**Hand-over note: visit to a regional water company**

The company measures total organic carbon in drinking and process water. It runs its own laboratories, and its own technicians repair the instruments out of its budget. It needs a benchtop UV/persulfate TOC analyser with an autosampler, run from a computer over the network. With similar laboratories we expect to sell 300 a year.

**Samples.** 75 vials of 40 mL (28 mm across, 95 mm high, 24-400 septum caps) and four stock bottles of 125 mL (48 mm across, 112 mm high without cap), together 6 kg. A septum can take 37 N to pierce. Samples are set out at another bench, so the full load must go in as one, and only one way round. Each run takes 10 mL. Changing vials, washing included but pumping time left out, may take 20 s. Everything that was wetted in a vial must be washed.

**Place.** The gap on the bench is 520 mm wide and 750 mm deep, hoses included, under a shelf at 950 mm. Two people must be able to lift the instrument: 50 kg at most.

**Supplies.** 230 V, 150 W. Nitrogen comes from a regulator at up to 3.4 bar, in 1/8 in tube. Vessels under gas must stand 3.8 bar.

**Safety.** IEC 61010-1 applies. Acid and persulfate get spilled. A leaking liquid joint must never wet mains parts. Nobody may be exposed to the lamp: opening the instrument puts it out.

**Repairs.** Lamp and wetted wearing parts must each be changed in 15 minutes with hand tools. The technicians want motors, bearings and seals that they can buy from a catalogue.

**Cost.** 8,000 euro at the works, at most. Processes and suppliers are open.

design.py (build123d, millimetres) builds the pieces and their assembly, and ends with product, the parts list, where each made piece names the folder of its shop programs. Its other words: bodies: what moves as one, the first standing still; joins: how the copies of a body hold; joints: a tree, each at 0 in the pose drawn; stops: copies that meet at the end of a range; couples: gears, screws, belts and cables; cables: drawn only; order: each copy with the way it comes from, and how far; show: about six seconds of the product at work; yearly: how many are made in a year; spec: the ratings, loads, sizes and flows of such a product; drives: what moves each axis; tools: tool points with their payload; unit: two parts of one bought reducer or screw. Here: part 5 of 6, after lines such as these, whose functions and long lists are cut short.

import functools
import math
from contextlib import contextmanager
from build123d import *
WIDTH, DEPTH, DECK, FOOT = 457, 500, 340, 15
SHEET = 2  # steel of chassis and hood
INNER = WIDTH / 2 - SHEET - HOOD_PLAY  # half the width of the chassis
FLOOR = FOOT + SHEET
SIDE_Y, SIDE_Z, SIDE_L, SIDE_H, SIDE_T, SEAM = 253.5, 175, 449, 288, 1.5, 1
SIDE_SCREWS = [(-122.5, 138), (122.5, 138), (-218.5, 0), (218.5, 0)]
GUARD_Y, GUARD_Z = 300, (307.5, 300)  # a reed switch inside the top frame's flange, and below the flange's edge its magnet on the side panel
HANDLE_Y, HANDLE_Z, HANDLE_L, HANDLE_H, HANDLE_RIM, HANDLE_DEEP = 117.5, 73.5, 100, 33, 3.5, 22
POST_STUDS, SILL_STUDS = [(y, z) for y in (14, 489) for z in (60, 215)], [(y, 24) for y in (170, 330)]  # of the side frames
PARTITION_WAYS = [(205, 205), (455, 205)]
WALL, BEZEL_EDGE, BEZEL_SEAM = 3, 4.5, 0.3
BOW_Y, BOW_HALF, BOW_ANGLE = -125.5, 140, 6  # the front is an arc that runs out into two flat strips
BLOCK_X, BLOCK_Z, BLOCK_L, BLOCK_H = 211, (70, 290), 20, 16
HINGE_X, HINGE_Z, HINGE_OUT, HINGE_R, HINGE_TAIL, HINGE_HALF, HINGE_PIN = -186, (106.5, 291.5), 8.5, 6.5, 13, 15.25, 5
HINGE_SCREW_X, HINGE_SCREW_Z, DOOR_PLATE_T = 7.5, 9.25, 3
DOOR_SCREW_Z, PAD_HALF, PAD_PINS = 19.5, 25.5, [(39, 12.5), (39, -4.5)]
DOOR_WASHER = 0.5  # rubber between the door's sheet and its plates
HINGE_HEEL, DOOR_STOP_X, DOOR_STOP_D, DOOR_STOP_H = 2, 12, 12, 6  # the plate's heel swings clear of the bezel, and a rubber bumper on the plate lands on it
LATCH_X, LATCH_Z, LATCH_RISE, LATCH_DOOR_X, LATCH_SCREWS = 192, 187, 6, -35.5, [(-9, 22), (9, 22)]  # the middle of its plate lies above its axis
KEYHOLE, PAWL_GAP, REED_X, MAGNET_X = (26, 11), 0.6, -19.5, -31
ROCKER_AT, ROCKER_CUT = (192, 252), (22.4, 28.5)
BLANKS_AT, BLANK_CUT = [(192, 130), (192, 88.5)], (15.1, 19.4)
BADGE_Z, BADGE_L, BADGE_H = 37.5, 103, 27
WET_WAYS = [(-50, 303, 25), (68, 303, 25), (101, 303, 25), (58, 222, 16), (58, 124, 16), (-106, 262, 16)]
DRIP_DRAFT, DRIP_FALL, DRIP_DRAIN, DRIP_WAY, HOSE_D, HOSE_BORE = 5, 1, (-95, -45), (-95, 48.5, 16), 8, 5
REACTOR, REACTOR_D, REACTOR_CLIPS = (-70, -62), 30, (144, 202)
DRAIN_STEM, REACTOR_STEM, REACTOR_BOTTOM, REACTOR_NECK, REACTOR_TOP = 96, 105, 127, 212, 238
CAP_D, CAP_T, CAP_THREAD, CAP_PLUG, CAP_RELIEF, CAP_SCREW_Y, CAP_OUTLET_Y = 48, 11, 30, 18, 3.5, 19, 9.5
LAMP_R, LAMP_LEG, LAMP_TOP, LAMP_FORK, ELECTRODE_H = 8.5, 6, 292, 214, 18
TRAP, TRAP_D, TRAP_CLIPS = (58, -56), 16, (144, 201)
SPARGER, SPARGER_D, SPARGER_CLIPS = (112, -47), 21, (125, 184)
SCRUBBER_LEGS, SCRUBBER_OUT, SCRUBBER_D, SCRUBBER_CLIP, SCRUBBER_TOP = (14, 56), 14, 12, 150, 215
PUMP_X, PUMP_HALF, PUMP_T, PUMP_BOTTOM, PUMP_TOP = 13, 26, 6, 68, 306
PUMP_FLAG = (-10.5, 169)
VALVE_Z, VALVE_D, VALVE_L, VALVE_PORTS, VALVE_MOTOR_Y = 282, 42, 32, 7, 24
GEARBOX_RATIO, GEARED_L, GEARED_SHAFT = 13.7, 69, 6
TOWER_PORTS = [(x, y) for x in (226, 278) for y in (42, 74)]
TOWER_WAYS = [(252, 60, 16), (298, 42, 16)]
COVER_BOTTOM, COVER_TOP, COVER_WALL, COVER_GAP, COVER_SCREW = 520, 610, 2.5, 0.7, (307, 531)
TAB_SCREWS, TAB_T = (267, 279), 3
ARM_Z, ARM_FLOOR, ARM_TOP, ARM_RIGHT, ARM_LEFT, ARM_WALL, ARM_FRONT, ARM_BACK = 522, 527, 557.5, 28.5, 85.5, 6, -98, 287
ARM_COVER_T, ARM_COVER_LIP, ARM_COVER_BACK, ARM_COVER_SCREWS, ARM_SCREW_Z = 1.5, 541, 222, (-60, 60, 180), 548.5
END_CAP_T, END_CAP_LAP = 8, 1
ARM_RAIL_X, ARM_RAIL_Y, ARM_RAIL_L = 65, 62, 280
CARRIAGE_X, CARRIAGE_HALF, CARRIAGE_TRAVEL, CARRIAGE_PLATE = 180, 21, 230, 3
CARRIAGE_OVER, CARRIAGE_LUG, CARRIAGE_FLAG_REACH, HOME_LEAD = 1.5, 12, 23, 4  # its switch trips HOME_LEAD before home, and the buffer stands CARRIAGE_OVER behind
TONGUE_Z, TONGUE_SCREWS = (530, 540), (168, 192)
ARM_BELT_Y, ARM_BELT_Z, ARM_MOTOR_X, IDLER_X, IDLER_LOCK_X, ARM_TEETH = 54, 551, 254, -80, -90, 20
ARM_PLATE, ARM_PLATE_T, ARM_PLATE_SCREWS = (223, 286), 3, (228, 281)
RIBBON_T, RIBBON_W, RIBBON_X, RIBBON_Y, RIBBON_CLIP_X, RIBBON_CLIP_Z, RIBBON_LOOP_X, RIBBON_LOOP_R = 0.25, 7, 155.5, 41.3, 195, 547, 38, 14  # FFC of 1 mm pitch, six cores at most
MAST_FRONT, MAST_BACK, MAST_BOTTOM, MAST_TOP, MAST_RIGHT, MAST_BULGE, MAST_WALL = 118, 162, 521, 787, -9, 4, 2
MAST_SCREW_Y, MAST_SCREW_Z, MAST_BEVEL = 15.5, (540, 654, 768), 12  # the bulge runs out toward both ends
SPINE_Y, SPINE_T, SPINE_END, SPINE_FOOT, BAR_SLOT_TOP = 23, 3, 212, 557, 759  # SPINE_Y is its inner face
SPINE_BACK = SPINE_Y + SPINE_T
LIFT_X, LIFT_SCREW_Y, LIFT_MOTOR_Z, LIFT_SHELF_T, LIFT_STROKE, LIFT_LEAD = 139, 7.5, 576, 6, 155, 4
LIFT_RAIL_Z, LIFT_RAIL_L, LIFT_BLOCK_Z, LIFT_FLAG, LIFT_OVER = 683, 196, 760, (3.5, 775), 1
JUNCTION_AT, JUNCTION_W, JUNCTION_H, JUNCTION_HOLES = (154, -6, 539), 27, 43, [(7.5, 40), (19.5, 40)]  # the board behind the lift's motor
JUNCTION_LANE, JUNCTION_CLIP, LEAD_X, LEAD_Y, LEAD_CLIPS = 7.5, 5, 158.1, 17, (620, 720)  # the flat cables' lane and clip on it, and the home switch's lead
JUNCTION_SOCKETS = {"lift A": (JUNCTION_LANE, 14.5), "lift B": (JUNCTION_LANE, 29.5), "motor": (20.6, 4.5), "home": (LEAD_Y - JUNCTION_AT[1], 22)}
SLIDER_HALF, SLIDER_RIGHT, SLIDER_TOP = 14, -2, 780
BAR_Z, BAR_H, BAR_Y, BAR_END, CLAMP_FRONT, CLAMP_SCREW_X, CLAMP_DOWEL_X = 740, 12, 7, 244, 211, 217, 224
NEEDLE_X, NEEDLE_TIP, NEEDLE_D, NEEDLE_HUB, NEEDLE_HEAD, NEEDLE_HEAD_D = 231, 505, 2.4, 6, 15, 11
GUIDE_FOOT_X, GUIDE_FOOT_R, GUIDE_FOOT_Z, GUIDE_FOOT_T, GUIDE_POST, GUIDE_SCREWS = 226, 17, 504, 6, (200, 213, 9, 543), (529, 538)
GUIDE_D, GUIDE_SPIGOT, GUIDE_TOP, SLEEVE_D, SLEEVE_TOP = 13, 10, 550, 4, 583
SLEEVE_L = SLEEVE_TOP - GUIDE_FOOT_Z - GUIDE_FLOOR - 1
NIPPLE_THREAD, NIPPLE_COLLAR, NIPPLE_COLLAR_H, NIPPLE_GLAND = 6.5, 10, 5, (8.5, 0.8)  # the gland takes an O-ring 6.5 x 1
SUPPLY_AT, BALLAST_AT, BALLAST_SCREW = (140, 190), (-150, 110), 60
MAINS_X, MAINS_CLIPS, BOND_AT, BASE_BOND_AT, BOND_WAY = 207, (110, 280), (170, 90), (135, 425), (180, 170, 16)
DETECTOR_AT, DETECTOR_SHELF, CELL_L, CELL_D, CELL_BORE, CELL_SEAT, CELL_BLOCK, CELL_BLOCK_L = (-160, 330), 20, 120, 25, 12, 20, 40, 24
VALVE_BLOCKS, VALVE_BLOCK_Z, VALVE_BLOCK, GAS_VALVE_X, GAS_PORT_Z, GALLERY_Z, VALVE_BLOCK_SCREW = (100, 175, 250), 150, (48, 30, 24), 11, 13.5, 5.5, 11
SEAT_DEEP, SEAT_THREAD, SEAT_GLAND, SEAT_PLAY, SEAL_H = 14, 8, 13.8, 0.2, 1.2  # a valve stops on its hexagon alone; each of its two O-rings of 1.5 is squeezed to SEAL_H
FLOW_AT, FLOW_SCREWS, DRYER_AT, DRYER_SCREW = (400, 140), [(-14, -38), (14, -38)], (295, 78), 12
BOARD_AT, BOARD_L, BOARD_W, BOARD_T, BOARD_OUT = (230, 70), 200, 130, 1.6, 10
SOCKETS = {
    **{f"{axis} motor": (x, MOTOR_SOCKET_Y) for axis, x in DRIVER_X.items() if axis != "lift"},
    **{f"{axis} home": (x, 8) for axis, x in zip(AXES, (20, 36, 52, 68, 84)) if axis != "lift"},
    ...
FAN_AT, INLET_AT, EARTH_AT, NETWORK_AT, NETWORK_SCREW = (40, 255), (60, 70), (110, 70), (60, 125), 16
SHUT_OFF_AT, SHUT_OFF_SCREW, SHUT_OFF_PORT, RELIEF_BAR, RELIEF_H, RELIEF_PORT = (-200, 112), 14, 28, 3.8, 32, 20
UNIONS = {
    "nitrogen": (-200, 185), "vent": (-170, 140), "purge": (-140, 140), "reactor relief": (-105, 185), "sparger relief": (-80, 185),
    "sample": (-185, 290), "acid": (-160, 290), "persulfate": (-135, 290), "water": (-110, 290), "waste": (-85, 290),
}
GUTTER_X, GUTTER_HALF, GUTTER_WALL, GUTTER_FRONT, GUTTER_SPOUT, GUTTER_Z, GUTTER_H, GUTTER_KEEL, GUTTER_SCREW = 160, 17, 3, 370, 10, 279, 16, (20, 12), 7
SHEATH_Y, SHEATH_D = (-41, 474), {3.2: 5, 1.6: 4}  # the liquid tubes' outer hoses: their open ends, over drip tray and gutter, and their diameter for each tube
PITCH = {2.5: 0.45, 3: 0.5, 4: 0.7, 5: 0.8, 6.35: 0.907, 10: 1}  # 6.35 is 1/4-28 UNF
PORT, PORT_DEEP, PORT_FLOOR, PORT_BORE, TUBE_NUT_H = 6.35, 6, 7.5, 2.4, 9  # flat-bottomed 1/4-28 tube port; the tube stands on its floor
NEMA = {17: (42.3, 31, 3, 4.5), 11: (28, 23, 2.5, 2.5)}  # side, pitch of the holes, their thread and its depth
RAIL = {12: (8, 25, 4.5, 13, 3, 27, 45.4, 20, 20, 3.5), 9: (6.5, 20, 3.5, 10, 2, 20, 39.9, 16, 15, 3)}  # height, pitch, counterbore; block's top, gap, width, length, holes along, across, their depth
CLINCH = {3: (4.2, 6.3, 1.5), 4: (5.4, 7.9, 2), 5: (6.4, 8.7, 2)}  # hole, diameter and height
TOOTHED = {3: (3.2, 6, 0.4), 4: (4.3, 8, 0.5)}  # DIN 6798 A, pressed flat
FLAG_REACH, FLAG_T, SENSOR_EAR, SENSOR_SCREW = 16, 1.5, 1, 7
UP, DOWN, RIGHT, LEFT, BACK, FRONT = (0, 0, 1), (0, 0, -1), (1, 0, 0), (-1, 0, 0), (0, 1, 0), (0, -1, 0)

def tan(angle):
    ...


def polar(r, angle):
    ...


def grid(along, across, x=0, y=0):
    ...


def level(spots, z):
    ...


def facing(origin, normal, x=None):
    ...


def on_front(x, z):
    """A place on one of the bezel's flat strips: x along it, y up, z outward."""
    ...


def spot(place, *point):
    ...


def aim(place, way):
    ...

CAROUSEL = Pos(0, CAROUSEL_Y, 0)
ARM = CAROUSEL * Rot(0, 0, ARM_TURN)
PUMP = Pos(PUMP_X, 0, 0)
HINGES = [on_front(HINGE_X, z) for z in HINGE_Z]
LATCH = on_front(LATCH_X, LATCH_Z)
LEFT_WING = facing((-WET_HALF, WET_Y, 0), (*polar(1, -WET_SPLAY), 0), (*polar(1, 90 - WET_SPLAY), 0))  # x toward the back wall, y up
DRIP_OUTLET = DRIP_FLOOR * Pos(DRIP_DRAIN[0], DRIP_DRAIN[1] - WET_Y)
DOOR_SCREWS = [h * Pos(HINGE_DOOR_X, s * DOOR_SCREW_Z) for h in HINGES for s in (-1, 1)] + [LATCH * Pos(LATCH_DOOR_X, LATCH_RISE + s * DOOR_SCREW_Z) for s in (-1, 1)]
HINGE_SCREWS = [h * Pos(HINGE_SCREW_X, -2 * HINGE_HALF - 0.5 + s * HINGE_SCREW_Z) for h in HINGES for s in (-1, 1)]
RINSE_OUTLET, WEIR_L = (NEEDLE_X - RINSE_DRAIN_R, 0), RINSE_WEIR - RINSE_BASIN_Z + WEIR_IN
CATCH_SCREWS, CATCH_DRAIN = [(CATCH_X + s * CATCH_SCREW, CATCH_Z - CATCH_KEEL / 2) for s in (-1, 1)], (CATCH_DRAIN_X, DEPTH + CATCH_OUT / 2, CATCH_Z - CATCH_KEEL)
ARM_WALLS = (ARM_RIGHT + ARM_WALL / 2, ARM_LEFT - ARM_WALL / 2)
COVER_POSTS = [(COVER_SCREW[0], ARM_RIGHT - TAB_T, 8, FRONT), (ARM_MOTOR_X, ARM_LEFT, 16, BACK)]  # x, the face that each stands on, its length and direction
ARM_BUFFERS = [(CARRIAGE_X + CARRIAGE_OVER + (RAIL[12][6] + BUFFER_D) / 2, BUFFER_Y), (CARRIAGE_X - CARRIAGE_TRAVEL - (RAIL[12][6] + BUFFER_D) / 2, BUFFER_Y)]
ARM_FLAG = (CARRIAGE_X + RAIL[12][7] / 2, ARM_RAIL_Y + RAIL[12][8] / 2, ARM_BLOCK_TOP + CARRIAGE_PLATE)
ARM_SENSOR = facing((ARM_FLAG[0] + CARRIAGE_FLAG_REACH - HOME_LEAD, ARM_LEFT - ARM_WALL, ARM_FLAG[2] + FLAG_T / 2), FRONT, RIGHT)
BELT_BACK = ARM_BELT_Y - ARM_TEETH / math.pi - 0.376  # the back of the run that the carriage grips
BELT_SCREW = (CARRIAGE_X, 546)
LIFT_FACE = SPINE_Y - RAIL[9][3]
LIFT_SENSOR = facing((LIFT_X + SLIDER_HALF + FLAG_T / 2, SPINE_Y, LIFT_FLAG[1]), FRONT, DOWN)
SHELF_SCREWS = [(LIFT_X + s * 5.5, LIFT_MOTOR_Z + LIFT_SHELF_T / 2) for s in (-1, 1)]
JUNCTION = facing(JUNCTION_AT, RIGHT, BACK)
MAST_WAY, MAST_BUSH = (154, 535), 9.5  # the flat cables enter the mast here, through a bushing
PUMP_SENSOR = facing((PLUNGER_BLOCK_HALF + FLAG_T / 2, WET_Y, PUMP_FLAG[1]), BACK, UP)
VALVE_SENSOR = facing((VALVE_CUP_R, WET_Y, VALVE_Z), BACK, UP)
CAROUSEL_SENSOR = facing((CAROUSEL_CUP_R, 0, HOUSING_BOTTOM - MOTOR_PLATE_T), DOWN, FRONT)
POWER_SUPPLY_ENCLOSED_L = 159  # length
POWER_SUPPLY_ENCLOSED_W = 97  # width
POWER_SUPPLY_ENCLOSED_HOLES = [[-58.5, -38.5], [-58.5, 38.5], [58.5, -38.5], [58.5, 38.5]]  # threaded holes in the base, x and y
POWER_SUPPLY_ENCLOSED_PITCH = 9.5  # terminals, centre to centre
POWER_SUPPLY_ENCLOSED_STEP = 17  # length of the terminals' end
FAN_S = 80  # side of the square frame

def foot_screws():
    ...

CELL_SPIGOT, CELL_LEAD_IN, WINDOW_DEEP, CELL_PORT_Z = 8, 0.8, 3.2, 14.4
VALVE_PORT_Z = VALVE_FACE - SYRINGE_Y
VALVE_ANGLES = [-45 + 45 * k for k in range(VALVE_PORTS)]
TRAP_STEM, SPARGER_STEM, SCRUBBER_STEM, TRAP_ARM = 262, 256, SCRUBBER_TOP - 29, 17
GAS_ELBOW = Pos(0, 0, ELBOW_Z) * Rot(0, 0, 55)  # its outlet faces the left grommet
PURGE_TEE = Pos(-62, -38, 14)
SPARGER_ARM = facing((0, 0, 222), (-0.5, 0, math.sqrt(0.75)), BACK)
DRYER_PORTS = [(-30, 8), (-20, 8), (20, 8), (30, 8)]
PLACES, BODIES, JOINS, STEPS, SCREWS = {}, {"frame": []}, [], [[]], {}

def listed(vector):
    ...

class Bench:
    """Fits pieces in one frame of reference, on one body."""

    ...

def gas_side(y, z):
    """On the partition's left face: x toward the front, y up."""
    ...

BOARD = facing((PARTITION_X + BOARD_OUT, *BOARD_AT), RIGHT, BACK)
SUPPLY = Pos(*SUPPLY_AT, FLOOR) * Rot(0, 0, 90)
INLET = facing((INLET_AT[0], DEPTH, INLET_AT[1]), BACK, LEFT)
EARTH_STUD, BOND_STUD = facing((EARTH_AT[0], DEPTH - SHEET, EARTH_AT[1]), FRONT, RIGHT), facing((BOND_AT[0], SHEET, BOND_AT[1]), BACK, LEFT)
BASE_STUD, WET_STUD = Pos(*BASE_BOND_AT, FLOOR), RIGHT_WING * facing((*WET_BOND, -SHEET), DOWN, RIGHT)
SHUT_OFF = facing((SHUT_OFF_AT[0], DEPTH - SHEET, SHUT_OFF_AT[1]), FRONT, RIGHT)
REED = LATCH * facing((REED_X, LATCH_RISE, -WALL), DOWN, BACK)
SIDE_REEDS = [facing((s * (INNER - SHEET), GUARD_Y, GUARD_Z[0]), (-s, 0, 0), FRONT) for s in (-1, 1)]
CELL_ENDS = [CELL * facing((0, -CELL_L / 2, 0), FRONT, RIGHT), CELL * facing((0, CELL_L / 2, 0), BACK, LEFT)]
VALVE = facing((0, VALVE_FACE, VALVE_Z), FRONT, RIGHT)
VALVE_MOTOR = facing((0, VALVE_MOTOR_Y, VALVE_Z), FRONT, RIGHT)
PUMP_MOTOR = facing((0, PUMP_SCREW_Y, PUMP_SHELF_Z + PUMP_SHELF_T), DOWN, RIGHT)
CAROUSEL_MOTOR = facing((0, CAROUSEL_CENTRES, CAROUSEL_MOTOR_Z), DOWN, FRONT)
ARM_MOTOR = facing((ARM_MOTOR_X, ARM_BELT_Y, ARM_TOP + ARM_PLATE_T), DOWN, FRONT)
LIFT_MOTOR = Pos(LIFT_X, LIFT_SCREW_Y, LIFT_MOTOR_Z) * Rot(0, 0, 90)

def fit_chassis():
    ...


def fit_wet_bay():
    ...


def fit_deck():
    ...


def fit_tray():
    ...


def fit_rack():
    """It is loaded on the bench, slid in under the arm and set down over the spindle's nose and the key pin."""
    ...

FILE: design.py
def fit_arm():
    arm = Bench(ARM)
    carriage, lift, pinion, plate = arm.on("carriage"), arm.on("lift"), arm.on("carriage rotor"), ARM_TOP + ARM_PLATE_T
    with arm.group("arm", UP, 40):
        JOINS.append([arm.fit("Arm beam"), arm.fit("Flat cable clip", Pos(RIBBON_CLIP_X, RIBBON_Y, ARM_FLOOR)), "glue"])
        arm.rail("Arm", 12, ARM_RAIL_L, Pos(ARM_RAIL_X, ARM_RAIL_Y, ARM_FLOOR), CARRIAGE_X - ARM_RAIL_X, "carriage", ("Cap", 3, 8))
        arm.fit("Buffer", [Pos(*at, ARM_FLOOR) for at in ARM_BUFFERS[::-1]])
        arm.sensor(ARM_SENSOR, 6)
        slide, seats = carriage.fit("Carriage"), grid(*RAIL[12][7:9], CARRIAGE_X, ARM_RAIL_Y)
        JOINS.append([carriage.fit("Flat cable clip", facing((CARRIAGE_X - CARRIAGE_HALF, RIBBON_Y, RIBBON_CLIP_Z), LEFT, UP), LEFT, 10), slide, "glue"])
        carriage.fit("Carriage flag", Pos(*ARM_FLAG), LEFT, 10)
        carriage.fit("Washer M3", [Pos(*p, ARM_FLAG[2] + FLAG_T) for p in seats[1::2]], UP, 5)
        carriage.screws("Button", 3, 8, level(seats[1::2], ARM_FLAG[2] + FLAG_T + 0.5), UP)
        carriage.screws("Button", 3, 6, level(seats[::2], ARM_FLAG[2]), UP)
        arm.fit("Idler block")
        arm.screws("Button", 4, 12, [(IDLER_LOCK_X, ARM_BELT_Y, ARM_Z)], DOWN)
        arm.unit({"Idler sleeve": None, "Idler pulley": "idler"}, Pos(IDLER_X, ARM_BELT_Y, ARM_BELT_Z), UP, 15)
        arm.screws("Button", 3, 16, [(IDLER_X, ARM_BELT_Y, ARM_BELT_Z + 4.5)], UP)
        arm.fit("Cover tab", way=FRONT, travel=10)
        arm.screws("Button", 3, 8, [(x, ARM_RIGHT - TAB_T, COVER_SCREW[1]) for x in TAB_SCREWS], FRONT)
        for x, face, length, way in COVER_POSTS:
            arm.fit(f"Spacer {length}", facing((x, face, COVER_SCREW[1]), way, RIGHT), way, 10)
    arm.screws("Cap", 5, 16, level(TOWER_PORTS, ARM_FLOOR), UP)
    with arm.group("arm motor", UP, 40):
        arm.fit("Arm motor plate", Pos(0, 0, ARM_TOP))
        arm.unit({"Stepper 17x40": None, "Rotor 17x40": "carriage rotor"}, ARM_MOTOR, UP, 30)
        arm.screws("Button", 3, 6, level(grid(NEMA[17][1], NEMA[17][1], ARM_MOTOR_X, ARM_BELT_Y), ARM_TOP), DOWN)
        pinion.fit("Arm pulley", facing((ARM_MOTOR_X, ARM_BELT_Y, ARM_BELT_Z), DOWN, FRONT), DOWN, 25)
        pinion.screws("Set", 3, 5, [(ARM_MOTOR_X, ARM_BELT_Y - 7, ARM_BELT_Z - 7.4)], FRONT)
    arm.screws("Cap", 3, 8, [(x, y, plate) for x in ARM_PLATE_SCREWS for y in ARM_WALLS], UP)
    arm.band("Arm belt", Pos(IDLER_X, ARM_BELT_Y, ARM_BELT_Z))
    carriage.step([carriage.copy("Belt clamp", Pos(BELT_SCREW[0], BELT_BACK, BELT_SCREW[1]))], UP, 20, path=carriage.path((0, 2, 0), (0, 0, 20)))
    carriage.screws("Cap", 3, 16, [(BELT_SCREW[0], BELT_BACK - CARRIAGE_LUG, BELT_SCREW[1])], FRONT)
    arm.fit("End cap", way=LEFT, travel=10)
    arm.screws("Cap", 3, 10, [(ARM_FRONT - END_CAP_T + 4.5, y, ARM_SCREW_Z) for y in ARM_WALLS], LEFT)
    arm.screws("Cap", 3, 12, [(ARM_FRONT - END_CAP_T + 4.5, ARM_BELT_Y, ARM_SCREW_Z)], LEFT)
    arm.fit("Arm cover")
    arm.screws("Button", 3, 6, [(x, ARM_LEFT + ARM_COVER_T, ARM_SCREW_Z) for x in ARM_COVER_SCREWS], BACK)
    arm.fit("Tower cover", travel=100)
    for x, face, length, way in COVER_POSTS:
        arm.screws("Button", 3, 6, [(x, face + way[1] * (length + COVER_WALL), COVER_SCREW[1])], way)
    carriage.fit("Slot shield", way=FRONT, travel=10)
    with carriage.group("mast", FRONT, 120):
        spine = carriage.fit("Mast spine")
        carriage.into(spine, "Snap bushing", [(MAST_WAY[0], SPINE_Y, MAST_WAY[1])], FRONT, "snap")
        JOINS.extend([name, spine, "glue"] for name in carriage.fit("Lead clip", [facing((MAST_BACK - SPINE_T, LEAD_Y, z), LEFT, UP) for z in LEAD_CLIPS], LEFT, 6))
        carriage.sensor(LIFT_SENSOR, 4)
        carriage.rail("Lift", 9, LIFT_RAIL_L, facing((LIFT_X, SPINE_Y, LIFT_RAIL_Z), FRONT, UP), LIFT_BLOCK_Z - LIFT_RAIL_Z, "lift", ("Button", 3, 6))
        with lift.group("slider", FRONT, 20):
            lift.into(lift.fit("Needle slider"), "Dowel 3x10", [(CLAMP_DOWEL_X, LIFT_FACE, BAR_Z + BAR_H / 2)], FRONT)
            lift.fit("Lift nut", Pos(LIFT_X, LIFT_SCREW_Y, BAR_Z), DOWN, 14)
            lift.screws("Button", 3, 8, [(LIFT_X + s * 8, LIFT_SCREW_Y, BAR_Z - 3) for s in (-1, 1)], DOWN)
            lift.fit("Home flag", facing((LIFT_X + SLIDER_HALF, *LIFT_FLAG), RIGHT, BACK), RIGHT, 10)
            lift.screws("Button", 3, 5, [(LIFT_X + SLIDER_HALF + FLAG_T, *LIFT_FLAG)], RIGHT)
        lift.screws("Cap", 3, 10, [(x, SLIDER_RIGHT + 7.5, z) for x, z in grid(RAIL[9][8], RAIL[9][7], LIFT_X, LIFT_BLOCK_Z)], FRONT)
        with carriage.group("lift motor", DOWN, 240):
            carriage.fit("Lift shelf", Pos(0, 0, LIFT_MOTOR_Z))
            carriage.unit({"Lift motor": None, "Lift lead screw": "lift screw"}, LIFT_MOTOR, DOWN, 185)
            carriage.screws("Cap", 2.5, 8, level(grid(NEMA[11][1], NEMA[11][1], LIFT_X, LIFT_SCREW_Y), LIFT_MOTOR_Z + LIFT_SHELF_T), UP)
            bench = carriage.at(JUNCTION)
            JOINS.append([bench.fit("Junction board", travel=10), bench.fit("Flat cable clip", Pos(JUNCTION_LANE, JUNCTION_CLIP, BOARD_T) * Rot(0, 0, 90), travel=6), "glue"])
            bench.screws("Button", 2.5, 6, level(JUNCTION_HOLES, BOARD_T), UP)
        carriage.screws("Flat", 3, 8, [(x, SPINE_BACK, z) for x, z in SHELF_SCREWS], BACK)
        with carriage.group("guide foot", FRONT, 30):
            carriage.fit("Guide foot")
            guide = carriage.fit("Needle guide", Pos(NEEDLE_X, 0, GUIDE_FOOT_Z), UP, 12)
            carriage.screws("Set", 3, 6, [(NEEDLE_X + GUIDE_SPIGOT / 2 + 5.97, 0, GUIDE_FOOT_Z + GUIDE_FOOT_T / 2)], RIGHT)
            carriage.into(guide, "Guide sleeve", [(NEEDLE_X, 0, SLEEVE_TOP - SLEEVE_L)], UP, travel=50)
        carriage.screws("Flat", 3, 10, [(x, SPINE_BACK, z) for x, z in foot_screws()], BACK)
    carriage.screws("Flat", 4, 12, [(x, SPINE_Y, sum(TONGUE_Z) / 2) for x in TONGUE_SCREWS], FRONT)
    carriage.fit("Mast cover", way=FRONT, travel=45)  # after the flat cables are plugged in
    carriage.screws("Button", 3, 5, [(MAST_FRONT + 0.1, MAST_SCREW_Y, z) for z in MAST_SCREW_Z], LEFT)
    middle = BAR_Z + BAR_H / 2
    lift.fit("Needle clamp", way=FRONT, travel=10)
    lift.screws("Button", 4, 18, [(CLAMP_SCREW_X, 1 - BAR_Y, middle)], FRONT)
    lift.fit("Needle", Pos(NEEDLE_X, 0, 0), UP, 255)
    lift.screws("Set", 3, 3, [(NEEDLE_X, -NEEDLE_HUB / 2 - 3, middle)], FRONT)
    lift.fit("Needle screw", facing((NEEDLE_X + NEEDLE_HUB / 2 + 12, 0, middle), RIGHT), RIGHT, 14)
    lift.fit("Fine tube nut", Pos(NEEDLE_X, 0, BAR_Z + BAR_H + NEEDLE_HEAD), UP, 10)


def fit_front():
    shop, door, out = Bench(), Bench(body="door"), aim(HINGES[0], UP)
    blocks = [facing((s * BLOCK_X, 0, z), (0, 0, s), (s, 0, 0)) for s in (-1, 1) for z in BLOCK_Z]
    with shop.group("bezel", FRONT, 140):
        bezel = shop.fit("Bezel")
        for place, block in zip(blocks, shop.fit("Bezel block", blocks, BACK, 25)):
            JOINS.append([block, bezel, "glue"])
            shop.into(block, "Insert M4", [place.position], BACK)  # pressed in hot
        for hinge in HINGES:
            JOINS.append([*shop.unit({"Hinge base": None, "Hinge pin": None}, hinge, out, 10), "press"])
        shop.fit("Washer M4", [p * facing((0, 0, -WALL), DOWN) for p in HINGE_SCREWS], -out, 8)
        shop.screws("Button", 4, 10, [spot(p, 0, 0, -WALL - 0.8) for p in HINGE_SCREWS], -out)
        for piece, places in (("Rocker switch", [ROCKER_AT]), ("Blank", BLANKS_AT)):
            JOINS.extend([name, bezel, "snap"] for name in shop.fit(piece, [on_front(*at) for at in places], aim(LATCH, UP), 30))
        tabs = [on_front(*ROCKER_AT) * facing((x, y, -17), DOWN, RIGHT) for x, y in grid(11, 10)]
        JOINS.extend([name, "Rocker switch-1", "press"] for name in shop.fit("Receptacle 6.3", tabs, aim(LATCH, DOWN), 12))
        JOINS.append([shop.fit("Door switch", REED, aim(REED, UP), 10), bezel, "glue"])
        JOINS.append([shop.fit("Badge", Pos(0, BOW_Y, BADGE_Z), FRONT, 10), bezel, "glue"])
    for s in (-1, 1):
        shop.screws("Button", 4, 8, [(s * BLOCK_X, SHEET, z) for z in BLOCK_Z], BACK, path=shop.path((0, 60, 0), (s * 40, 0, 0)))
    door.fit("Hinge leaf", HINGES, UP, 20)
    with door.group("door", FRONT, 110):
        pane = door.fit("Door")
        JOINS.append([door.fit("Door magnet", LATCH * facing((MAGNET_X, LATCH_RISE, -DOOR_WASHER - WALL), DOWN, BACK), aim(LATCH, DOWN), 10), pane, "glue"])
        for places in (DOOR_SCREWS[:4], DOOR_SCREWS[4:]):
            door.fit("Door washer", places, aim(places[0], UP), 10)
        plates = door.fit("Hinge plate", HINGES, out, 10)
        for hinge, plate in zip(HINGES, plates):
            door.at(hinge).into(plate, "Dowel 2x4", level(PAD_PINS, 0), UP)
        door.fit("Latch plate", LATCH, aim(LATCH, UP), 10)
        for places in (DOOR_SCREWS[:4], DOOR_SCREWS[4:]):
            door.screws("Button", 4, 12, [spot(p, 0, 0, DOOR_PLATE_T) for p in places], aim(places[0], UP))
            for piece, under in (("Washer M4", 0), ("Nut M4", 0.8)):
                door.fit(piece, [p * facing((0, 0, -DOOR_WASHER - WALL - under), DOWN) for p in places], aim(places[0], DOWN), 8)
    door.screws("Button", 4, 8, [spot(h, HINGE_SCREW_X, s * HINGE_SCREW_Z, HINGE_OUT + HINGE_R + DOOR_PLATE_T) for h in HINGES for s in (-1, 1)], out)
    stops = door.fit("Door bumper", [h * facing((DOOR_STOP_X, 0, HINGE_OUT + HINGE_R + DOOR_PLATE_T), DOWN) for h in HINGES], out, 10)
    JOINS.extend([stop, plate, "glue"] for stop, plate in zip(stops, plates))
    door.at(LATCH).unit({"Latch body": None, "Latch lever": "latch"}, travel=15, turn={"at": listed(LATCH.position), "axis": listed(aim(LATCH, UP)), "angle": 90})
    door.at(LATCH).screws("Button", 3, 5, level(LATCH_SCREWS, DOOR_PLATE_T + 2), UP)
    for name, way in (("left", LEFT), ("right", RIGHT)):
        face, inward, studs = INNER + TOOTHED[3][2], -Vector(way), POST_STUDS + SILL_STUDS
        with shop.group(f"{name} side frame", way, 15):
            shop.studs(shop.fit("Side frame", Pos(way[0] * (face + SHEET / 2), 0, 0)), [(way[0] * (face + SHEET), y, z) for y, z in studs], inward)
            shop.fit("Toothed washer M3", [facing((way[0] * face, y, z), inward) for y, z in studs], inward, 10)
        for places, aside in ((POST_STUDS[:2], BACK), (POST_STUDS[2:], FRONT), (SILL_STUDS, UP)):  # through the side's opening
            shop.nuts("Washer M3", 0.5, [(way[0] * (INNER - SHEET), y, z) for y, z in places], inward, path=shop.path(inward * 8, Vector(aside) * 50, inward * -40))
        side = shop.at(facing((way[0] * INNER, SIDE_Y, SIDE_Z), way, (0, way[0], 0)))
        with side.group(f"{name} side panel", UP, 10):
            panel = side.fit("Side panel")
            JOINS.append([side.fit("Door magnet", facing((way[0] * (GUARD_Y - SIDE_Y), GUARD_Z[1] - SIDE_Z, 0), DOWN, RIGHT), DOWN, 10), panel, "glue"])
        side.bonded(3, 6, level(SIDE_SCREWS, SIDE_T), UP)
        JOINS.extend([name, panel, "snap"] for name in side.fit("Pocket handle", [Pos(s * HANDLE_Y, HANDLE_Z, SIDE_T) for s in (-1, 1)], UP, 26))


fit_chassis()
fit_wet_bay()
fit_deck()
fit_tray()
fit_arm()
fit_front()
fit_rack()


# ======== Cables and tubes ========
# Mains 100-240 V, 2 A: inlet with fuse T2A, two-pole rocker (it cuts every drive), supply; all tabs carry insulated receptacles. Earth goes to a stud of its own,
#   from there to the supply, the base, the bulkhead and the wet panel, and by toothed washers to every other panel.
# 24 V, 6.5 A from the supply, fused 6.3 A on the board: five chopper drivers of 1.5 A (valve 1.5 A a phase, carriage and syringe 1.2 A, lift 1 A,
#   carousel 0.5 A), six gas valves and the nitrogen valve of 2 W, the fan of 2 W and the lamp's ballast of 12 W, each on a MOSFET, and the flow controller of 4 W (RS-232).
#   The reed switches of door and side panels, joined in series on the board, work a second MOSFET in series with the ballast's: the lamp goes out when the door opens
#   or a side panel comes off. The processor reads these switches, and the ballast's
#   current on a shunt. An open door or side makes it halt the syringe, shut the nitrogen valve and vent the glassware; that, or a dark lamp, stops the run and voids the sample.
# 5 V, 3 A from the board's step-down converter: five home switches (each on an input), infrared source (MOSFET) and sensor (serial), network module (serial).
# 3.3 V, 0.8 A from 5 V: the processor, the RS-232 driver and the drivers' logic. The steppers run open loop and have no brakes: the lead screws hold by friction and detent.
# Each has a cable to a keyed socket, the gas valves in pairs; 24 V and 5 V have plugs of different series. The lift's motor and switch are reached by two flat cables
#   (FFC, 1 mm pitch, six and five cores) that roll in the arm. They run from two FFC sockets on the controller board, through the mast's bushing and a clip, to two on the
#   junction board, where the motor's lead (Pico-Lock) and the switch's lead (SH) plug in.

def lay(d, *corners):
    """Points and directions along straight runs and round bends. A name among the corners is the body that carries those after it."""
    body, spots = "frame", []
    for corner in corners:
        if isinstance(corner, str):
            body = corner
        else:
            spots.append((body, Vector(corner)))
    ways = [(q - p).normalized() for (_, p), (_, q) in zip(spots, spots[1:])]
    points = [(*spots[0], ways[0])]
    for (body, p), a, b in zip(spots[1:], ways, ways[1:]):
        back = 3.2 * d * tan(a.get_angle(b) / 2)
        points += [(body, p - a * back, a), (body, p + b * back, b)]
    return [[body, listed(p), listed(way)] for body, p, way in points + [(*spots[-1], ways[-1])]]


def cable(d, finish, *corners):
    return {"d": d, "finish": finish, "through": lay(d, *corners)}


def leads(*corners):
    """A red and a black wire, side by side."""
    return [cable(1.4, f"{colour} rubber", *[Vector(p) + Vector(side, side, side) for p in corners]) for colour, side in (("red", 0.5), ("black", -0.5))]


def socket(name, out, shift=0):
    """The last two corners of a cable that is plugged into the board."""
    x, y = SOCKETS[name]
    return [spot(BOARD, x, y + shift, z) for z in (out, BOARD_T)]


def motor_lead(place, size, length, out):
    return [spot(place, 0, -NEMA[size][0] / 2 - y, 6 - length) for y in (-5, out)]


def terminal(k, out):
    """The supply's terminals from 0 to 6: live, neutral, earth, two minus, two plus."""
    y = 3 - POWER_SUPPLY_ENCLOSED_W / 2 + (k + 0.5) * POWER_SUPPLY_ENCLOSED_PITCH
    return [spot(SUPPLY, POWER_SUPPLY_ENCLOSED_L / 2 + x, y, 20.9) for x in (out, -POWER_SUPPLY_ENCLOSED_STEP / 2)]


def through(at, k, y0, y1, r=5.5):
    """One of six lanes through a pair of grommets in bulkhead and wet panel."""
    dx, dz = polar(r, 60 * k)
    return [(at[0] + dx, y, at[1] + dz) for y in (y0, y1)]


def across(way, k, x0, x1):
    """One of nine lanes through a grommet in the partition."""
    (y, z), (dy, dz) = PARTITION_WAYS[way], polar(6.5, 40 * k)
    return [(x, y + dy, z + dz) for x in (x0, x1)]


def in_arm(*corners):
    return [c if isinstance(c, str) else spot(ARM, *c) for c in corners]


def floor_lane(k, y0, y1):
    """One of five lanes through the clips on the base."""
    return [(MAINS_X + 2.6 * (k - 2), y, FLOOR + 2.1) for y in (y0, y1)]


def earth_barrel(stud, k=0, turn=0):
    return [spot(stud * Pos(0, 0, 4 * k) * Rot(0, 0, turn), 0, y, 2.2) for y in (-30, -15)]


def mains():
    wires, rocker, onward = [], on_front(*ROCKER_AT), earth_barrel(EARTH_STUD, 1, -90)
    for side, colour, k in ((1, "brown rubber", 0), (-1, "blue rubber", 1)):
        x, inlet, supply = ROCKER_AT[0] + 3 * side, [spot(INLET, -7 * side, 3, z) for z in (-62 - 8 * k, -36)], terminal(k, 50 - 12 * k)
        for row, y, lane, last, end in ((1, 62, 4 - k, 410, inlet), (-1, 50, 2 - k, supply[0].Y, supply)):
            z, run = ROCKER_AT[1] + 3 * row, floor_lane(lane, y, last)
            wires.append(cable(2, colour, spot(rocker, 5.5 * side, 5 * row, -29), spot(rocker, 5.5 * side, 5 * row, -48), (x, -30, z), (x, y, z), *run, *end))
    wires.append(cable(2, "green rubber", spot(INLET, 0, 7, -36), spot(INLET, 0, 7, -54), (EARTH_AT[0] - 8, 455, 85), (EARTH_AT[0] - 8, 465, 40), *earth_barrel(EARTH_STUD)))
    wires.append(cable(2, "green rubber", *terminal(2, 60)[::-1], (onward[0].X, 440, 45), *onward))
    wires.append(cable(2, "green rubber", *earth_barrel(BOND_STUD)[::-1], *floor_lane(0, 80, 298), *earth_barrel(BASE_STUD)))
    wires.append(cable(2, "green rubber", *earth_barrel(BOND_STUD, 1, 180)[::-1], (BOND_WAY[0], 28, 150), *through(BOND_WAY, 4, 28, -25, 3), (160, -35, 195), *earth_barrel(WET_STUD)))
    wires.append(cable(2, "green rubber", *earth_barrel(BASE_STUD, 1, -90)[::-1], (onward[0].X, 465, 30), *onward))
    return wires + [cable(2.5, colour, *terminal(k, out)[::-1], *socket("supply", 110, shift)) for k, colour, out, shift in ((3, "black rubber", 42, 2.5), (5, "red rubber", 30, -2.5))]


def on_junction(name, up, out):
    """A place in the mast, so far above one of the junction board's sockets and so far off the board."""
    x, y = JUNCTION_SOCKETS[name]
    return spot(JUNCTION, x, y + up, BOARD_T + out)


def flat_cable(k, name, out):
    """From the junction board through its clip, folded to pass upright through the arm's slot, and up the carriage's front to a loop that rolls on the arm's floor."""
    inset, middle = k * (RIBBON_T + 0.05), ARM_FLOOR + 0.5 + RIBBON_LOOP_R
    r, x, face, y, way = RIBBON_LOOP_R + 0.3 - inset, RIBBON_X - inset, CARRIAGE_X - CARRIAGE_HALF - 0.2 - inset, RIBBON_Y, TOWER_WAYS[0][:2]
    plug, over = [on_junction(name, up, 1) for up in (0, -4)], [on_junction("lift A", up, 3.2) for up in (3, -4)]
    clip = [spot(JUNCTION, JUNCTION_LANE, up, BOARD_T + 0.5 - inset) for up in (JUNCTION_CLIP + 4, MAST_WAY[1] - JUNCTION_AT[2])]
    upper = in_arm("carriage", *plug, *over * (name == "lift B"), *clip, (x, 19, MAST_WAY[1]), (x, 30, MAST_WAY[1]), (face, y, MAST_WAY[1]), (face, y, middle + r), (face - 8, y, middle + r))
    loop = [["frame", listed(spot(ARM, RIBBON_LOOP_X - r * c, y, middle + r * s)), listed(aim(ARM, (-s, 0, -c)))] for c, s in (polar(1, angle) for angle in (90, 0, -90))]
    shaft = spot(ARM, way[0] - inset, way[1] - 2, 0)
    lower = in_arm((RIBBON_CLIP_X - 10, y, middle - r), (208, y, middle - r), (222, way[1] - 2, middle - r), (way[0] + inset, way[1] - 2, middle - r))
    return {"d": RIBBON_T, "finish": "grey plastic", "through": lay(RIBBON_T, *upper) + loop + lay(RIBBON_T, *lower, (shaft.X, shaft.Y, 210 - 40 * k), *socket(name, out))}


def lift_wire(k, colour):
    """One of the lift motor's four wires, which pass under the flat cables."""
    aside = aim(ARM, BACK) * 1.5 * (k - 1.5)
    corners = in_arm(*[(x, LIFT_SCREW_Y, 530) for x in (LIFT_X + 9, LEAD_X)], on_junction("motor", -9, 1.8), on_junction("motor", -2, 1))
    return cable(0.9, f"{colour} rubber", "carriage", *[p + aside for p in corners])


def wiring():
    grey, black, arm_way = "dark grey rubber", "black rubber", spot(ARM, *TOWER_WAYS[1][:2], 0)
    switch_way = spot(ARM, TOWER_WAYS[0][0], 64, 0)
    wires = [
        cable(4, black, *motor_lead(CAROUSEL * CAROUSEL_MOTOR, 17, GEARED_L, 45), (66, 300, 225), *socket("carousel motor", 96)),
        cable(4, black, *motor_lead(ARM * ARM_MOTOR, 17, 40, 20), *in_arm((*TOWER_WAYS[1][:2], 560)), (arm_way.X, arm_way.Y, 225), *socket("carriage motor", 150)),
        cable(4, black, *motor_lead(PUMP * PUMP_MOTOR, 17, 40, 60), (80, 120, 178), (80, 320, 178), *socket("syringe motor", 110)),
        cable(4, black, *motor_lead(PUMP * VALVE_MOTOR, 17, 48, 55), (92, 120, 170), (92, 350, 170), *socket("valve motor", 122)),
        flat_cable(0, "lift B", 160), flat_cable(1, "lift A", 138),
        *[lift_wire(k, colour) for k, colour in enumerate(("green", "black", "red", "blue"))],
        cable(1.6, grey, *in_arm("carriage", (LEAD_X, LEAD_Y + 3, LIFT_FLAG[1]), (LEAD_X, LEAD_Y, BAR_SLOT_TOP), on_junction("home", 30, 2.5), on_junction("home", 2, 1.5))),
        cable(1.6, grey, *[spot(CAROUSEL * CAROUSEL_SENSOR, 0, y, 2) for y in (-4, -36)], *socket("carousel home", 70)),
        cable(1.6, grey, spot(ARM * ARM_SENSOR, 2.5, -3, 3), *in_arm((240, 70, 541), (TOWER_WAYS[0][0], 64, 530)), (switch_way.X, switch_way.Y, 170), *socket("carriage home", 170)),
        cable(1.6, grey, spot(PUMP * PUMP_SENSOR, 0, 3, 8), (36, -12, PUMP_FLAG[1]), (36, 60, PUMP_FLAG[1]), (50, 200, 64), (50, 280, 64), *socket("syringe home", 80)),
        cable(1.6, grey, *[spot(PUMP * VALVE_SENSOR, 0, y, 1.5) for y in (4, 9.3)], (PUMP_X + 19.3, 12, VALVE_Z), (50, 14, VALVE_Z), (66, 45, 240), (58, 200, 60), (58, 296, 60), *socket("valve home", 88)),
        *leads((FAN_AT[0], DEPTH - 4, FAN_AT[1] - FAN_S / 2 + 0.5), (FAN_AT[0], DEPTH - 4, 150), *socket("fan", 60)),
        *leads(*[spot(SHUT_OFF, x, 0, 12) for x in (9, 80)], (-120, 470, 200), *across(1, 5, -70, 30), *socket("nitrogen", 72)),
        *leads(*[spot(REED, x, 0, 1.8) for x in (-11, -30)], *through(BOND_WAY, 1, -60, 45, 3), (130, 120, 200), (110, 238, 200), *socket("door", 140)),
        *leads(*[spot(SIDE_REEDS[0], x, 0, 1.8) for x in (-11, -22)], (-200, 312, 250), *across(1, 1, -90, 45), *socket("left side", 75)),
        *leads(*[spot(SIDE_REEDS[1], x, 0, 1.8) for x in (-11, -22)], (200, 312, 250), *socket("right side", 150)),
        cable(3, grey, *[(NETWORK_AT[0], y, NETWORK_AT[1]) for y in (DEPTH - 36, DEPTH - 55)], *socket("network", 85)),
        cable(3, grey, *[spot(gas_side(*FLOW_AT), 0, y, 14) for y in (56, 80)], *across(1, 3, -85, 10), (10, 440, 56), (10, 366, 56), *socket("flow", 40)),
        cable(3, grey, *[spot(CELL_ENDS[1], 0, 0, CELL_BLOCK_L + z) for z in (36, 68)], *across(1, 7, -160, 22), (22, 448, 62), (22, 386, 62), *socket("detector", 52)),
        cable(3, grey, *[spot(CELL_ENDS[0], 0, 0, CELL_BLOCK_L + z) for z in (24, 38)], *across(0, 7, -160, 32), (32, 215, 50), (32, 370, 50), *socket("source", 62)),
        cable(3, black, *[(BALLAST_AT[0], BALLAST_AT[1] + y, FLOOR + 18) for y in (BALLAST_SCREW - 10, 80)], *across(0, 6, -150, -5), *socket("ballast", 25)),
    ]
    for k, (y, s) in enumerate((y, s) for y in VALVE_BLOCKS for s in (1, -1)):
        coil = [spot(gas_side(y, VALVE_BLOCK_Z), s * GAS_VALVE_X, 0, VALVE_BLOCK[2] + z) for z in (31.5, 44 + 4 * k)]
        wires += leads(*coil, *across(0, 5 - k, coil[1].X, 28 - 4 * k), *socket(f"valves {k // 2 + 1}", 58 - 4 * k, 1.5 * s))
    for s, k, bow in ((-1, 3, [(-101, -64, 299)]), (1, 5, [(-68, -76, 299), (-98, -70, 296)])):  # the lamp's leads loop away to the left
        x = REACTOR[0] + s * LAMP_R
        wires.append(cable(2, "white rubber", (x, REACTOR[1], LAMP_TOP), (x, REACTOR[1], LAMP_TOP + 7), *bow, *through(WET_WAYS[5], k, -56, 16 + 3 * s, 4.6),
                           *[(BALLAST_AT[0] + 8 * s, BALLAST_AT[1] - y, FLOOR + 22) for y in (85, BALLAST_SCREW - 10)]))
    return wires


def port(k, out):
    return [spot(PUMP * VALVE * Rot(0, 0, VALVE_ANGLES[k]), VALVE_D / 2 + r, 0, VALVE_PORT_Z) for r in (0, TUBE_NUT_H + out)]


def union(name, out):
    return [(UNIONS[name][0], DEPTH - y, UNIONS[name][1]) for y in (out, 10)]


def gas_port(block, side, z):
    """The top of a valve block, over its front (1) or rear (-1) valve; on the second block, the top of the relief valve there."""
    return [spot(gas_side(VALVE_BLOCKS[block], VALVE_BLOCK_Z), side * GAS_VALVE_X, y, GAS_PORT_Z) for y in (z - VALVE_BLOCK_Z, VALVE_BLOCK[1] / 2 + (RELIEF_H - 8) * (block == 1))]


def relief_line(side, name):
    port = spot(gas_side(VALVE_BLOCKS[1], VALVE_BLOCK_Z), side * GAS_VALVE_X, VALVE_BLOCK[1] / 2 + RELIEF_PORT, GAS_PORT_Z + 5)
    return port, (UNIONS[name][0], port.Y, port.Z), union(name, 0)[1]


def gallery(block, x):
    end, bend = (spot(gas_side(VALVE_BLOCKS[block], VALVE_BLOCK_Z), VALVE_BLOCK[0] / 2 + out, 0, GALLERY_Z) for out in (0, 20))
    return [(x, bend.Y, bend.Z), bend, end] if x else [bend, end]


def dryer_port(k, z):
    return [spot(gas_side(*DRYER_AT), DRYER_PORTS[k][0], y, DRYER_PORTS[k][1]) for y in (z - DRYER_AT[1], 38)]

def sheathed(d, *corners):
    """A liquid tube and, behind the niche, the outer hose round it, which leads a leak to the drip tray or to the gutter under the liquid unions."""
    spots = [Vector(p) for p in corners]
    niche, (lane, *bends, end) = [p for p in spots if p.Y < 0], [p for p in spots if p.Y > 0]
    mouth = (lane.X, SHEATH_Y[0], lane.Z)
    hose = lay(SHEATH_D[d], mouth, lane, *bends, (end.X, SHEATH_Y[1], end.Z))
    tube = lay(d, *niche, mouth)[:-1] + hose + [["frame", listed(end), listed(BACK)]]
    return [{"d": d, "finish": "white plastic", "through": tube}, {"d": SHEATH_D[d], "finish": "grey plastic", "through": hose}]


def plumbing():
    """Nitrogen from the cylinder's regulator goes through shut-off valve, flow controller, reactor or sparger, trap, dryer, scrubber and cell to the vent; a bleed of it
    purges the dryer. Each vessel has a relief valve before its outlet valve. The joints of all liquid lines lie over the drip tray or a gutter."""
    left, middle, right, upper, lower, side = WET_WAYS
    flow, legs = gas_side(*FLOW_AT), [[spot(LEFT_WING, -s, z, SCRUBBER_OUT) for z in (SCRUBBER_TOP - 8, 240)] for s in SCRUBBER_LEGS]
    cell = [[spot(end, 0, CELL_BLOCK / 2 + y, CELL_PORT_Z) for y in (40, 0)] for end in CELL_ENDS]
    outlet = (REACTOR[0], REACTOR[1] + CAP_OUTLET_Y)
    tubes = [
        (*port(0, 7), (41, -74, 215), (41, -74, 62), (*SPARGER, 62), (*SPARGER, 88)),
        (*port(6, 14), (-24, REACTOR[1], 70), (*REACTOR, 70), (*REACTOR, REACTOR_STEM - 8)),
    ]
    liquids = [
        (*port(2, 14), *through(middle, 2, -52, 110), (-85, 152, 290), union("waste", 0)[1]),
        (*port(3, 12.6), (-16, -55, 324.6), *through(left, 0, -54, 60), *union("water", 330)),
        (*port(4, 8), (-32, -62, 300), *through(left, 5, -56, 52), *union("persulfate", 350)),
        (*port(5, 12), (-48, -66, 288), *through(left, 4, -50, 44), *union("acid", 370)),
    ]
    tubes += [
        (*union("nitrogen", SHEET + SHUT_OFF_PORT)[::-1], spot(SHUT_OFF, 0, 10, SHUT_OFF_PORT)),
        (*[spot(SHUT_OFF, 0, y, SHUT_OFF_PORT) for y in (-10, -34)], (-180, 462, 78), (-180, 440, 102), (-125, 440, 102), *[spot(flow * PURGE_TEE, 0, 0, z) for z in (44, 8)]),
        relief_line(1, "reactor relief"), relief_line(-1, "sparger relief"),
        (*[spot(flow * PURGE_TEE, 0, y, 0) for y in (-8, -42)], (-75, 348, 60), (-75, 348, 131), (-80, 275, 131), *dryer_port(2, 131)),
        (*[spot(flow, x, -38, 14) for x in (48, 64.5)], (-135, 335.5, 102), (-135, 56, 102), *gallery(0, -80)),
        (spot(Pos(*REACTOR, 0) * GAS_ELBOW, 5, 0, 0), *through(left, 2, -37.5, 89), *gas_port(0, 1, 250)),
        ((*SPARGER, SPARGER_STEM + 20), (*SPARGER, 307.5), *through(right, 1, -34, 111), (60, 111, 288), *gas_port(0, -1, 262)),
        ((*outlet, REACTOR_TOP + CAP_T), (*outlet, 270), *through(side, 0, -46, 70, 3), *gas_port(1, 1, 250)),
        (*[spot(Pos(*SPARGER, 0) * SPARGER_ARM, 0, 0, z) for z in (52, 74)], (92, -62, 300), *through(right, 4, -44, 150), (0, 160, 232), *gas_port(1, -1, 232)),
        ((*TRAP, TRAP_STEM + 20), (*TRAP, 303), *through(middle, 0, -44, 131), (-47.5, 131, 280), *gallery(1, None)),
        ((TRAP[0], TRAP[1] + TRAP_ARM + 5, upper[1]), (TRAP[0], 140, upper[1]), (-20, 150, 238), (-92, 150, 238), (-92, 325, 205), *dryer_port(0, 180)),
        ((TRAP[0], TRAP[1] + TRAP_ARM + 5, lower[1]), (TRAP[0], 90, lower[1]), (-10, 175, 244), (-70, 185, 244), *gas_port(2, 1, 222)),
        (*dryer_port(3, 131)[::-1], (-142, 265, 131), (-142, 200, 240), *through(side, 2, 60, -48, 3), *legs[0][::-1]),
        (*legs[1], *through(side, 4, -70, 40, 3), (-170, 120, 200), *cell[0]),
        (*cell[1][::-1], (-110, 300, 222), *gas_port(2, -1, 222)),
        (*gallery(2, -80)[::-1], (-80, 206, 116), (-104, 240, 116), (-104, 350, 116), *union("vent", 60)),
        (*dryer_port(1, 140)[::-1], (-100, 330, 140), *union("purge", 60)),
    ]
    inside = sheathed(1.6, *port(1, 5.5), (50, -72, 296), (66, -70, 296), *through(middle, 5, -44, 80), (25, 92, 318), (-185, 125, 318), *union("sample", 340))
    barb = NIPPLE_COLLAR_H + 5
    rinse, low, elbow = spot(ARM, *RINSE_OUTLET, DECK - barb), GUTTER_Z + GUTTER_WALL + HOSE_D / 2, spot(DRIP_OUTLET, 0, 9, -5.3)
    hoses = [(rinse, (rinse.X, rinse.Y, low), (rinse.X, DEPTH + 40, low), (rinse.X, DEPTH + 40, 120)), (elbow, (elbow.X, DEPTH + 25, elbow.Z), (elbow.X, DEPTH + 60, 10)),
             [(*CATCH_DRAIN[:2], z) for z in (CATCH_DRAIN[2] - barb, 120)]]  # all go on to the waste bottle
    x, z = UNIONS["sample"]
    loop = [("lift", (NEEDLE_X, 0, BAR_Z + BAR_H + NEEDLE_HEAD), UP), ("lift", (NEEDLE_X - 1, 0.3, 787), (-0.2, 0.05, 1)), ("carriage", (188, 12, 822), (-1, 0.35, 0)),
            ("carriage", (163, 31, 780), (0.1, 0.2, -1)), ("carriage", (204, 42, 730), (0.72, 0.25, -0.75)), ("frame", (306, 85, 614), (0.3, 0.15, -1))]
    outside = [[body, listed(spot(ARM, *p)), listed(aim(ARM, way).normalized())] for body, p, way in loop] + lay(1.6, (157, 530, 420), (115, 532, 320), (100, 532, 165), (x, 532, 165), (x, 532, z), (x, DEPTH + 12, z))
    return [cable(3.2, "white plastic", *corners) for corners in tubes] + [part for corners in liquids for part in sheathed(3.2, *corners)] + [cable(HOSE_D, "light grey rubber", *corners) for corners in hoses] + [*inside, {"d": 1.6, "finish": "#b8b4a8 plastic", "through": outside}]


CABLES = mains() + wiring() + plumbing()

# ======== The product ========

GREY, WHITE, BLUE, BLACK = "#c4c8cf paint", "#eef1f4 paint", "#4f9ddb paint", "black paint"
STEEL, PLATE, SHEET_ALLOY, ALLOY, STAINLESS = "steel DC01", "structural steel S355", "aluminium 5052-H32", "aluminium 6061-T6", "stainless steel 304"
MADE = {
    (STEEL, GREY): ["Base pan", "Top frame", "Deck beam", "Bulkhead", "Rear panel", "Partition", "Hood", "Side frame", "Side panel", "Wet panel", "Wet header"],
    (PLATE, BLACK): ["Hinge plate", "Latch plate", "Hub plate"],
    (STEEL, "zinc steel"): ["Motor plate", "Detector bracket", "Cover tab", "Arm motor plate"],
    (PLATE, WHITE): ["Mast spine"],
    (STEEL, WHITE): ["Slot shield"],
    (STAINLESS, "stainless steel"): ["Home flag", "Carriage flag", "Guide sleeve"],
    (STAINLESS, BLACK): ["Cap plate"],
    ("stainless steel 303", "stainless steel"): ["Spindle"],
    (SHEET_ALLOY, BLUE): ["Rack base", "Rack leg", "Rack floor", "Rack middle", "Rack top", "Holder base", "Holder top"],
    (ALLOY, BLUE): ["Rack post", "Rack spacer", "Holder post", "Holder foot"],
    (SHEET_ALLOY, BLACK): ["Tray"],
    (SHEET_ALLOY, WHITE): ["Arm cover"],
    (ALLOY, "black anodised"): ["Pump plate", "Plunger carriage", "Valve coupling", "Carousel cup", "Idler block", "Rack hub"],
    ("aluminium 7075-T6", "black anodised"): ["Carriage"],
    (ALLOY, WHITE): ["End cap"],
    (ALLOY, "aluminium"): ["Panel post", "Pump shelf", "Pump foot", "Pump spine", "Bearing housing", "Bearing spacer", "Lift shelf", "Needle slider", "Needle clamp", "Valve mount", "Cell block"],
    ("aluminium 6063-T6", GREY): ["Tower"],
    ("aluminium 6063-T6", WHITE): ["Arm beam"],
    ("brass C360", "nickel"): ["Detector cell"],
    ("ABS", WHITE): ["Bezel", "Mast cover"],
    ("ABS", "white plastic"): ["Bezel block"],
    ("PC", "#4a4638 clear smoked"): ["Door"],
    ("acrylic", "#dcdcd4 plastic"): ["Rinse station"],
    ("acrylic", "clear"): ["Weir tube"],
    ("ABS", GREY): ["Tower cover"],
    ("acetal (POM)", "white plastic"): ["Guide foot", "Needle guide"],
    ("PTFE", "#d9c3a0 plastic"): ["Reactor cap"],
    ("PPSU", "#d9cdb4 plastic"): ["Valve block"],
    ("PP", "#b4b8bc plastic"): ["Drip tray"],
    ("PVC", "grey plastic"): ["Drain gutter", "Union gutter"],
    ("rubber EPDM", "black rubber"): ["Holder pad"],
    ("FR4", "green"): ["Controller board", "Junction board"],
}


def thread(d, start, way, length, male=False, pitch=None):
    return {"male": male, "d": d, "pitch": pitch or PITCH[d], "from": listed(start), "to": listed(Vector(start) + Vector(way) * length)}


def bought(name, material, finish, grams, *threads, **more):
    return {"bought": name, "material": material, "finish": finish, "grams": grams, **({"threads": list(threads)} if threads else {}), **more}


def motor_threads(size):
    _, pitch, d, deep = NEMA[size]
    return [thread(d, p, DOWN, deep) for p in level(grid(pitch, pitch), 0)]


def guide(name, size, length, rail, block):
    title, (top, _, _, _, pitch, across, deep) = f"profile rail and carriage miniature {size}, long, {length:.0f} long", RAIL[size][3:]
    return {f"{name} rail": bought(title, "bearing steel", "blackened steel" if name == "Arm" else "ground steel", rail), f"{name} block": bought(title, "bearing steel", "ground steel", block, *[thread(3, p, DOWN, deep) for p in level(grid(pitch, across), top)])}


MOTOR_48, MOTOR_40 = "NEMA stepper motor 17, 42 x 48, D shaft 5, 0.55 N m, 1.5 A", "NEMA stepper motor 17, 42 x 40, D shaft 5, 0.42 N m, 1.2 A"
GEARED_MOTOR = f"NEMA stepper motor 17, 42 x 34, 0.26 N m, 1.3 A, with planetary gearbox {GEARBOX_RATIO}:1, D shaft {GEARED_SHAFT}"
PUMP_DRIVE, LIFT_DRIVE = "lead screw stepper motor 17 x 40, Tr8 x 2, 100 long, 1.2 A", "lead screw stepper motor 11 x 51, Tr6 x 4 (P2, two starts), 176 long, 0.12 N m, 1 A, with plugged lead"
HINGE, QUARTER_TURN, SYRINGE = "lift-off block hinge 61 x 20, black zinc with a stainless pin", "quarter-turn lever latch with detent", "glass syringe 25 mL, stroke 60, 1/4-28"
SELECTOR, LAMP, IDLER = "rotary selector valve, 7 ports and syringe port 1/4-28, PCTFE", "double-helix low-pressure mercury UV lamp 185 nm 10 W, coil 16 x 80, legs of UV-blocking doped quartz", "idler pulley GT2, 20 teeth, with ball bearings, bore 3"
SUPPLY_UNIT, FAN_UNIT, FOOT_UNIT = "enclosed power supply 24 V 150 W, 6.5 A, 159 x 97 x 30", "axial fan 80 x 80 x 25, 24 V, 64 m3/h", "rubber foot 30 x 15, screw hole M5, 21 kg"
VIAL, BOTTLE = "septum vial 40 mL, 28 x 95, with cap 24-400", "amber Boston round bottle 125 mL, 48 x 112, with septum cap"
BOUGHT = {
    **{piece: {"bought": f"{standard} M{d}x{length}", "finish": "blackened steel" if standard in ("ISO4762", "ISO4026") else "stainless steel"} for piece, (standard, d, length) in SCREWS.items()},
    **{f"Clinch nut M{d}": {"bought": f"CLINCH M{d}"} for d in CLINCH}, "Board standoff": {"bought": "STANDOFF M3x12"}, "Insert M4": {"bought": "INSERT M4x8"},
    "Washer M3": {"bought": "ISO7089 M3"}, "Washer M4": {"bought": "ISO7089 M4"}, "Nut M4": {"bought": "ISO4032 M4"}, "Dome nut M3": {"bought": "DIN1587 M3", "finish": "stainless steel"}, "Union nut": {"bought": "ISO4035 M10x1"},
    "Nut M3": {"bought": "ISO4032 M3"}, "Stud M3x10": {"bought": "STUD M3x10", "finish": GREY}, "Bumper": {"bought": "FOOT 10x3"}, "Door bumper": {"bought": "FOOT 12x6"}, "Dowel 2x4": {"bought": "ISO2338 2x4"},
    "Dowel 3x10": {"bought": "ISO2338 3x10"}, "Bearing outer": {"bought": "BEARING 6002"}, "Bearing inner": {"bought": "BEARING 6002"},
    **{f"O-ring {size}": {"bought": f"ORING {size}", "material": "rubber FKM"} for size in ("3x1.5", "4x1.5", "6x1.5", "6.5x1", "10x1.5", "17x1.5", "26x2", "29x1.5")},
    **{f"Grommet {d}": bought(f"rubber grommet for a {d} mm hole, 2 mm panel", "rubber", "black rubber", d / 8, flexible=True) for d in (25, 16)},
    **{f"Toothed washer M{d}": bought(f"toothed washer DIN 6798 A M{d}", STAINLESS, "stainless steel", grams) for d, grams in ((3, 0.06), (4, 0.14))},
    "Mains clip": bought("self-adhesive cable clip 18 x 16", "PA6", "white plastic", 0.7), "Flat cable clip": bought("self-adhesive flat cable clip 11 x 8", "PA6", "black plastic", 0.2),
    "Lead clip": bought("self-adhesive wire clip 10 x 5", "PA6", "black plastic", 0.1),
    "Snap bushing": bought("snap bushing for a 9.5 mm hole, bore 7.9", "PA6", "black plastic", 0.2, flexible=True),
    "Door washer": bought("rubber washer 4.3 x 10 x 0.5", "rubber EPDM", "black rubber", 0.05),
    "Key pin": bought("ground pointed locating pin 6 x 7, press shank 4 m6", "stainless steel 420", "ground steel", 1.8),
    **{f"Receptacle {tab}": bought(f"fully insulated crimp receptacle for a tab {tab} x 0.8, 250 V", "PA6", "red plastic", 0.8) for tab in (4.8, 6.3)},
    "Door switch": bought("reed switch 23 x 6 x 3.3, normally open, self-adhesive, with leads", "ABS", "black plastic", 1.5),
    "Door magnet": bought("encased permanent magnet 23 x 6 x 3.3, self-adhesive", "ABS", "black plastic", 2),
    "Hose nipple": bought("hose nipple 1/4-28 with a gland for a face O-ring, for a 5 mm hose", "PP", "white plastic", 0.7, thread(PORT, (0, 0, 0), DOWN, NIPPLE_THREAD, True)),
    "Partition seal": bought("polyurethane seam sealant, a bead of 20 mL", "rubber", "grey rubber", 22),
    "Drain elbow": bought("weld-on drain elbow for a 5 mm hose", "PP", "white plastic", 0.7),
    "Circlip": bought("shaft circlip DIN 471 15 x 1, groove 14.3 x 1.1", "spring steel", "blackened steel", 0.7, flexible=True),
    "Foot": bought(FOOT_UNIT, "rubber", "black rubber", 9.9), "Foot washer": bought(FOOT_UNIT, "zinc steel", "zinc steel", 0.8),
    "Power supply": bought(SUPPLY_UNIT, "aluminium", "aluminium", 480, *[thread(3, p, UP, 2) for p in level(POWER_SUPPLY_ENCLOSED_HOLES, 0)]), "Terminal cover": bought(SUPPLY_UNIT, "PC", "clear", 2),
    "Mains inlet": bought("IEC appliance inlet C14, 10 A, with fuse T2A, screwed, 4.8 mm tabs", "PA6", "black plastic", 18),
    "Fan": bought(FAN_UNIT, "PBT-GF30", "black plastic", 44), "Fan rotor": bought(FAN_UNIT, "PBT-GF30", "dark grey plastic", 30),
    "Rocker switch": bought("rectangular rocker switch 31 x 25, cut-out 28.5 x 22, 2-pole, 16 A 250 V", "PA6", "#2a2a2c plastic", 12),
    "Earth terminal": bought("earth ring terminal M4, serrated, for 2.5 mm2", "copper", "tin", 1),
    "Lamp ballast": bought("electronic UV lamp ballast 24 V 12 W", "aluminium", "black paint", 260),
    "Network module": bought("serial to Ethernet module 5 V 1 W, panel mount, RJ45", "ABS", "grey plastic", 35, *[thread(3, (s * NETWORK_SCREW, 0, 0), UP, 6) for s in (-1, 1)]),
    "Flow controller": bought("mass flow and pressure controller 0-500 mL/min, 7 bar, 24 V 4 W, RS-232", "stainless steel 316", "stainless steel", 700, *[thread(4, p, UP, 7) for p in level(FLOW_SCREWS, 0)]),
    "Gas valve": bought("cartridge isolation solenoid valve 2/2, M10 x 1 with O-rings at nose and neck, PEEK and FFKM wetted, 7 bar, 24 V 2 W", "PEEK", "black paint", 45, thread(10, (0, 0, -SEAL_H), DOWN, SEAT_THREAD - SEAL_H, True)),
    "Nitrogen valve": bought("solenoid valve 2/2, normally closed, for 1/8 in tube, 10 bar, 24 V 2 W", "stainless steel 316", "black paint", 70, *[thread(3, (0, s * SHUT_OFF_SCREW, 0), UP, 5) for s in (-1, 1)]),
    "Relief valve": bought(f"relief valve in a tee, {RELIEF_BAR} bar, stem 1/4-28, for 1/8 in tube", "PEEK", "#b09a80 plastic", 6, thread(PORT, (0, 0, 1), DOWN, PORT_DEEP + 0.4, True)),
    "Permeation dryer": bought("coiled permeation dryer on its plate, 1/8 in ports", "PP", "#d8d2c0 plastic", 70),
    "Infrared source": bought("pulsed infrared source head 5 V 1 W", "aluminium", "black paint", 35), "Infrared sensor": bought("two-channel infrared sensor head 4.26 um, 5 V, serial", "aluminium", "black paint", 55),
    "Light pipe": bought("electroformed nickel light pipe 13 x 135, bore 12, mirror-lined with gold on its mandrel", "nickel", "gold", 24),
    "Sapphire window": bought("sapphire window 19.6 x 2", "glass", "clear", 2.4),
    **{name: bought(f"flangeless tube nut 1/4-28 with ferrule for {tube} in tube", "PEEK", "#b09a80 plastic", 0.8, thread(PORT, (0, 0, 1), DOWN, PORT_DEEP + 0.4, True)) for name, tube in (("Tube nut", "1/8"), ("Fine tube nut", "1/16"))},
    "Trap union": bought("slim compression union, 6 mm glass to 1/8 in tube", "PP", "#33302c plastic", 1.2), "Gas tube union": bought("miniature compression elbow with PTFE ferrules, 1/8 in glass to 1/8 in tube", "stainless steel 316", "stainless steel", 12),
    "Purge tee": bought("stem tee for 1/8 in tube, with a restrictor of 200 mL/min in its branch", "stainless steel 316", "stainless steel", 14),
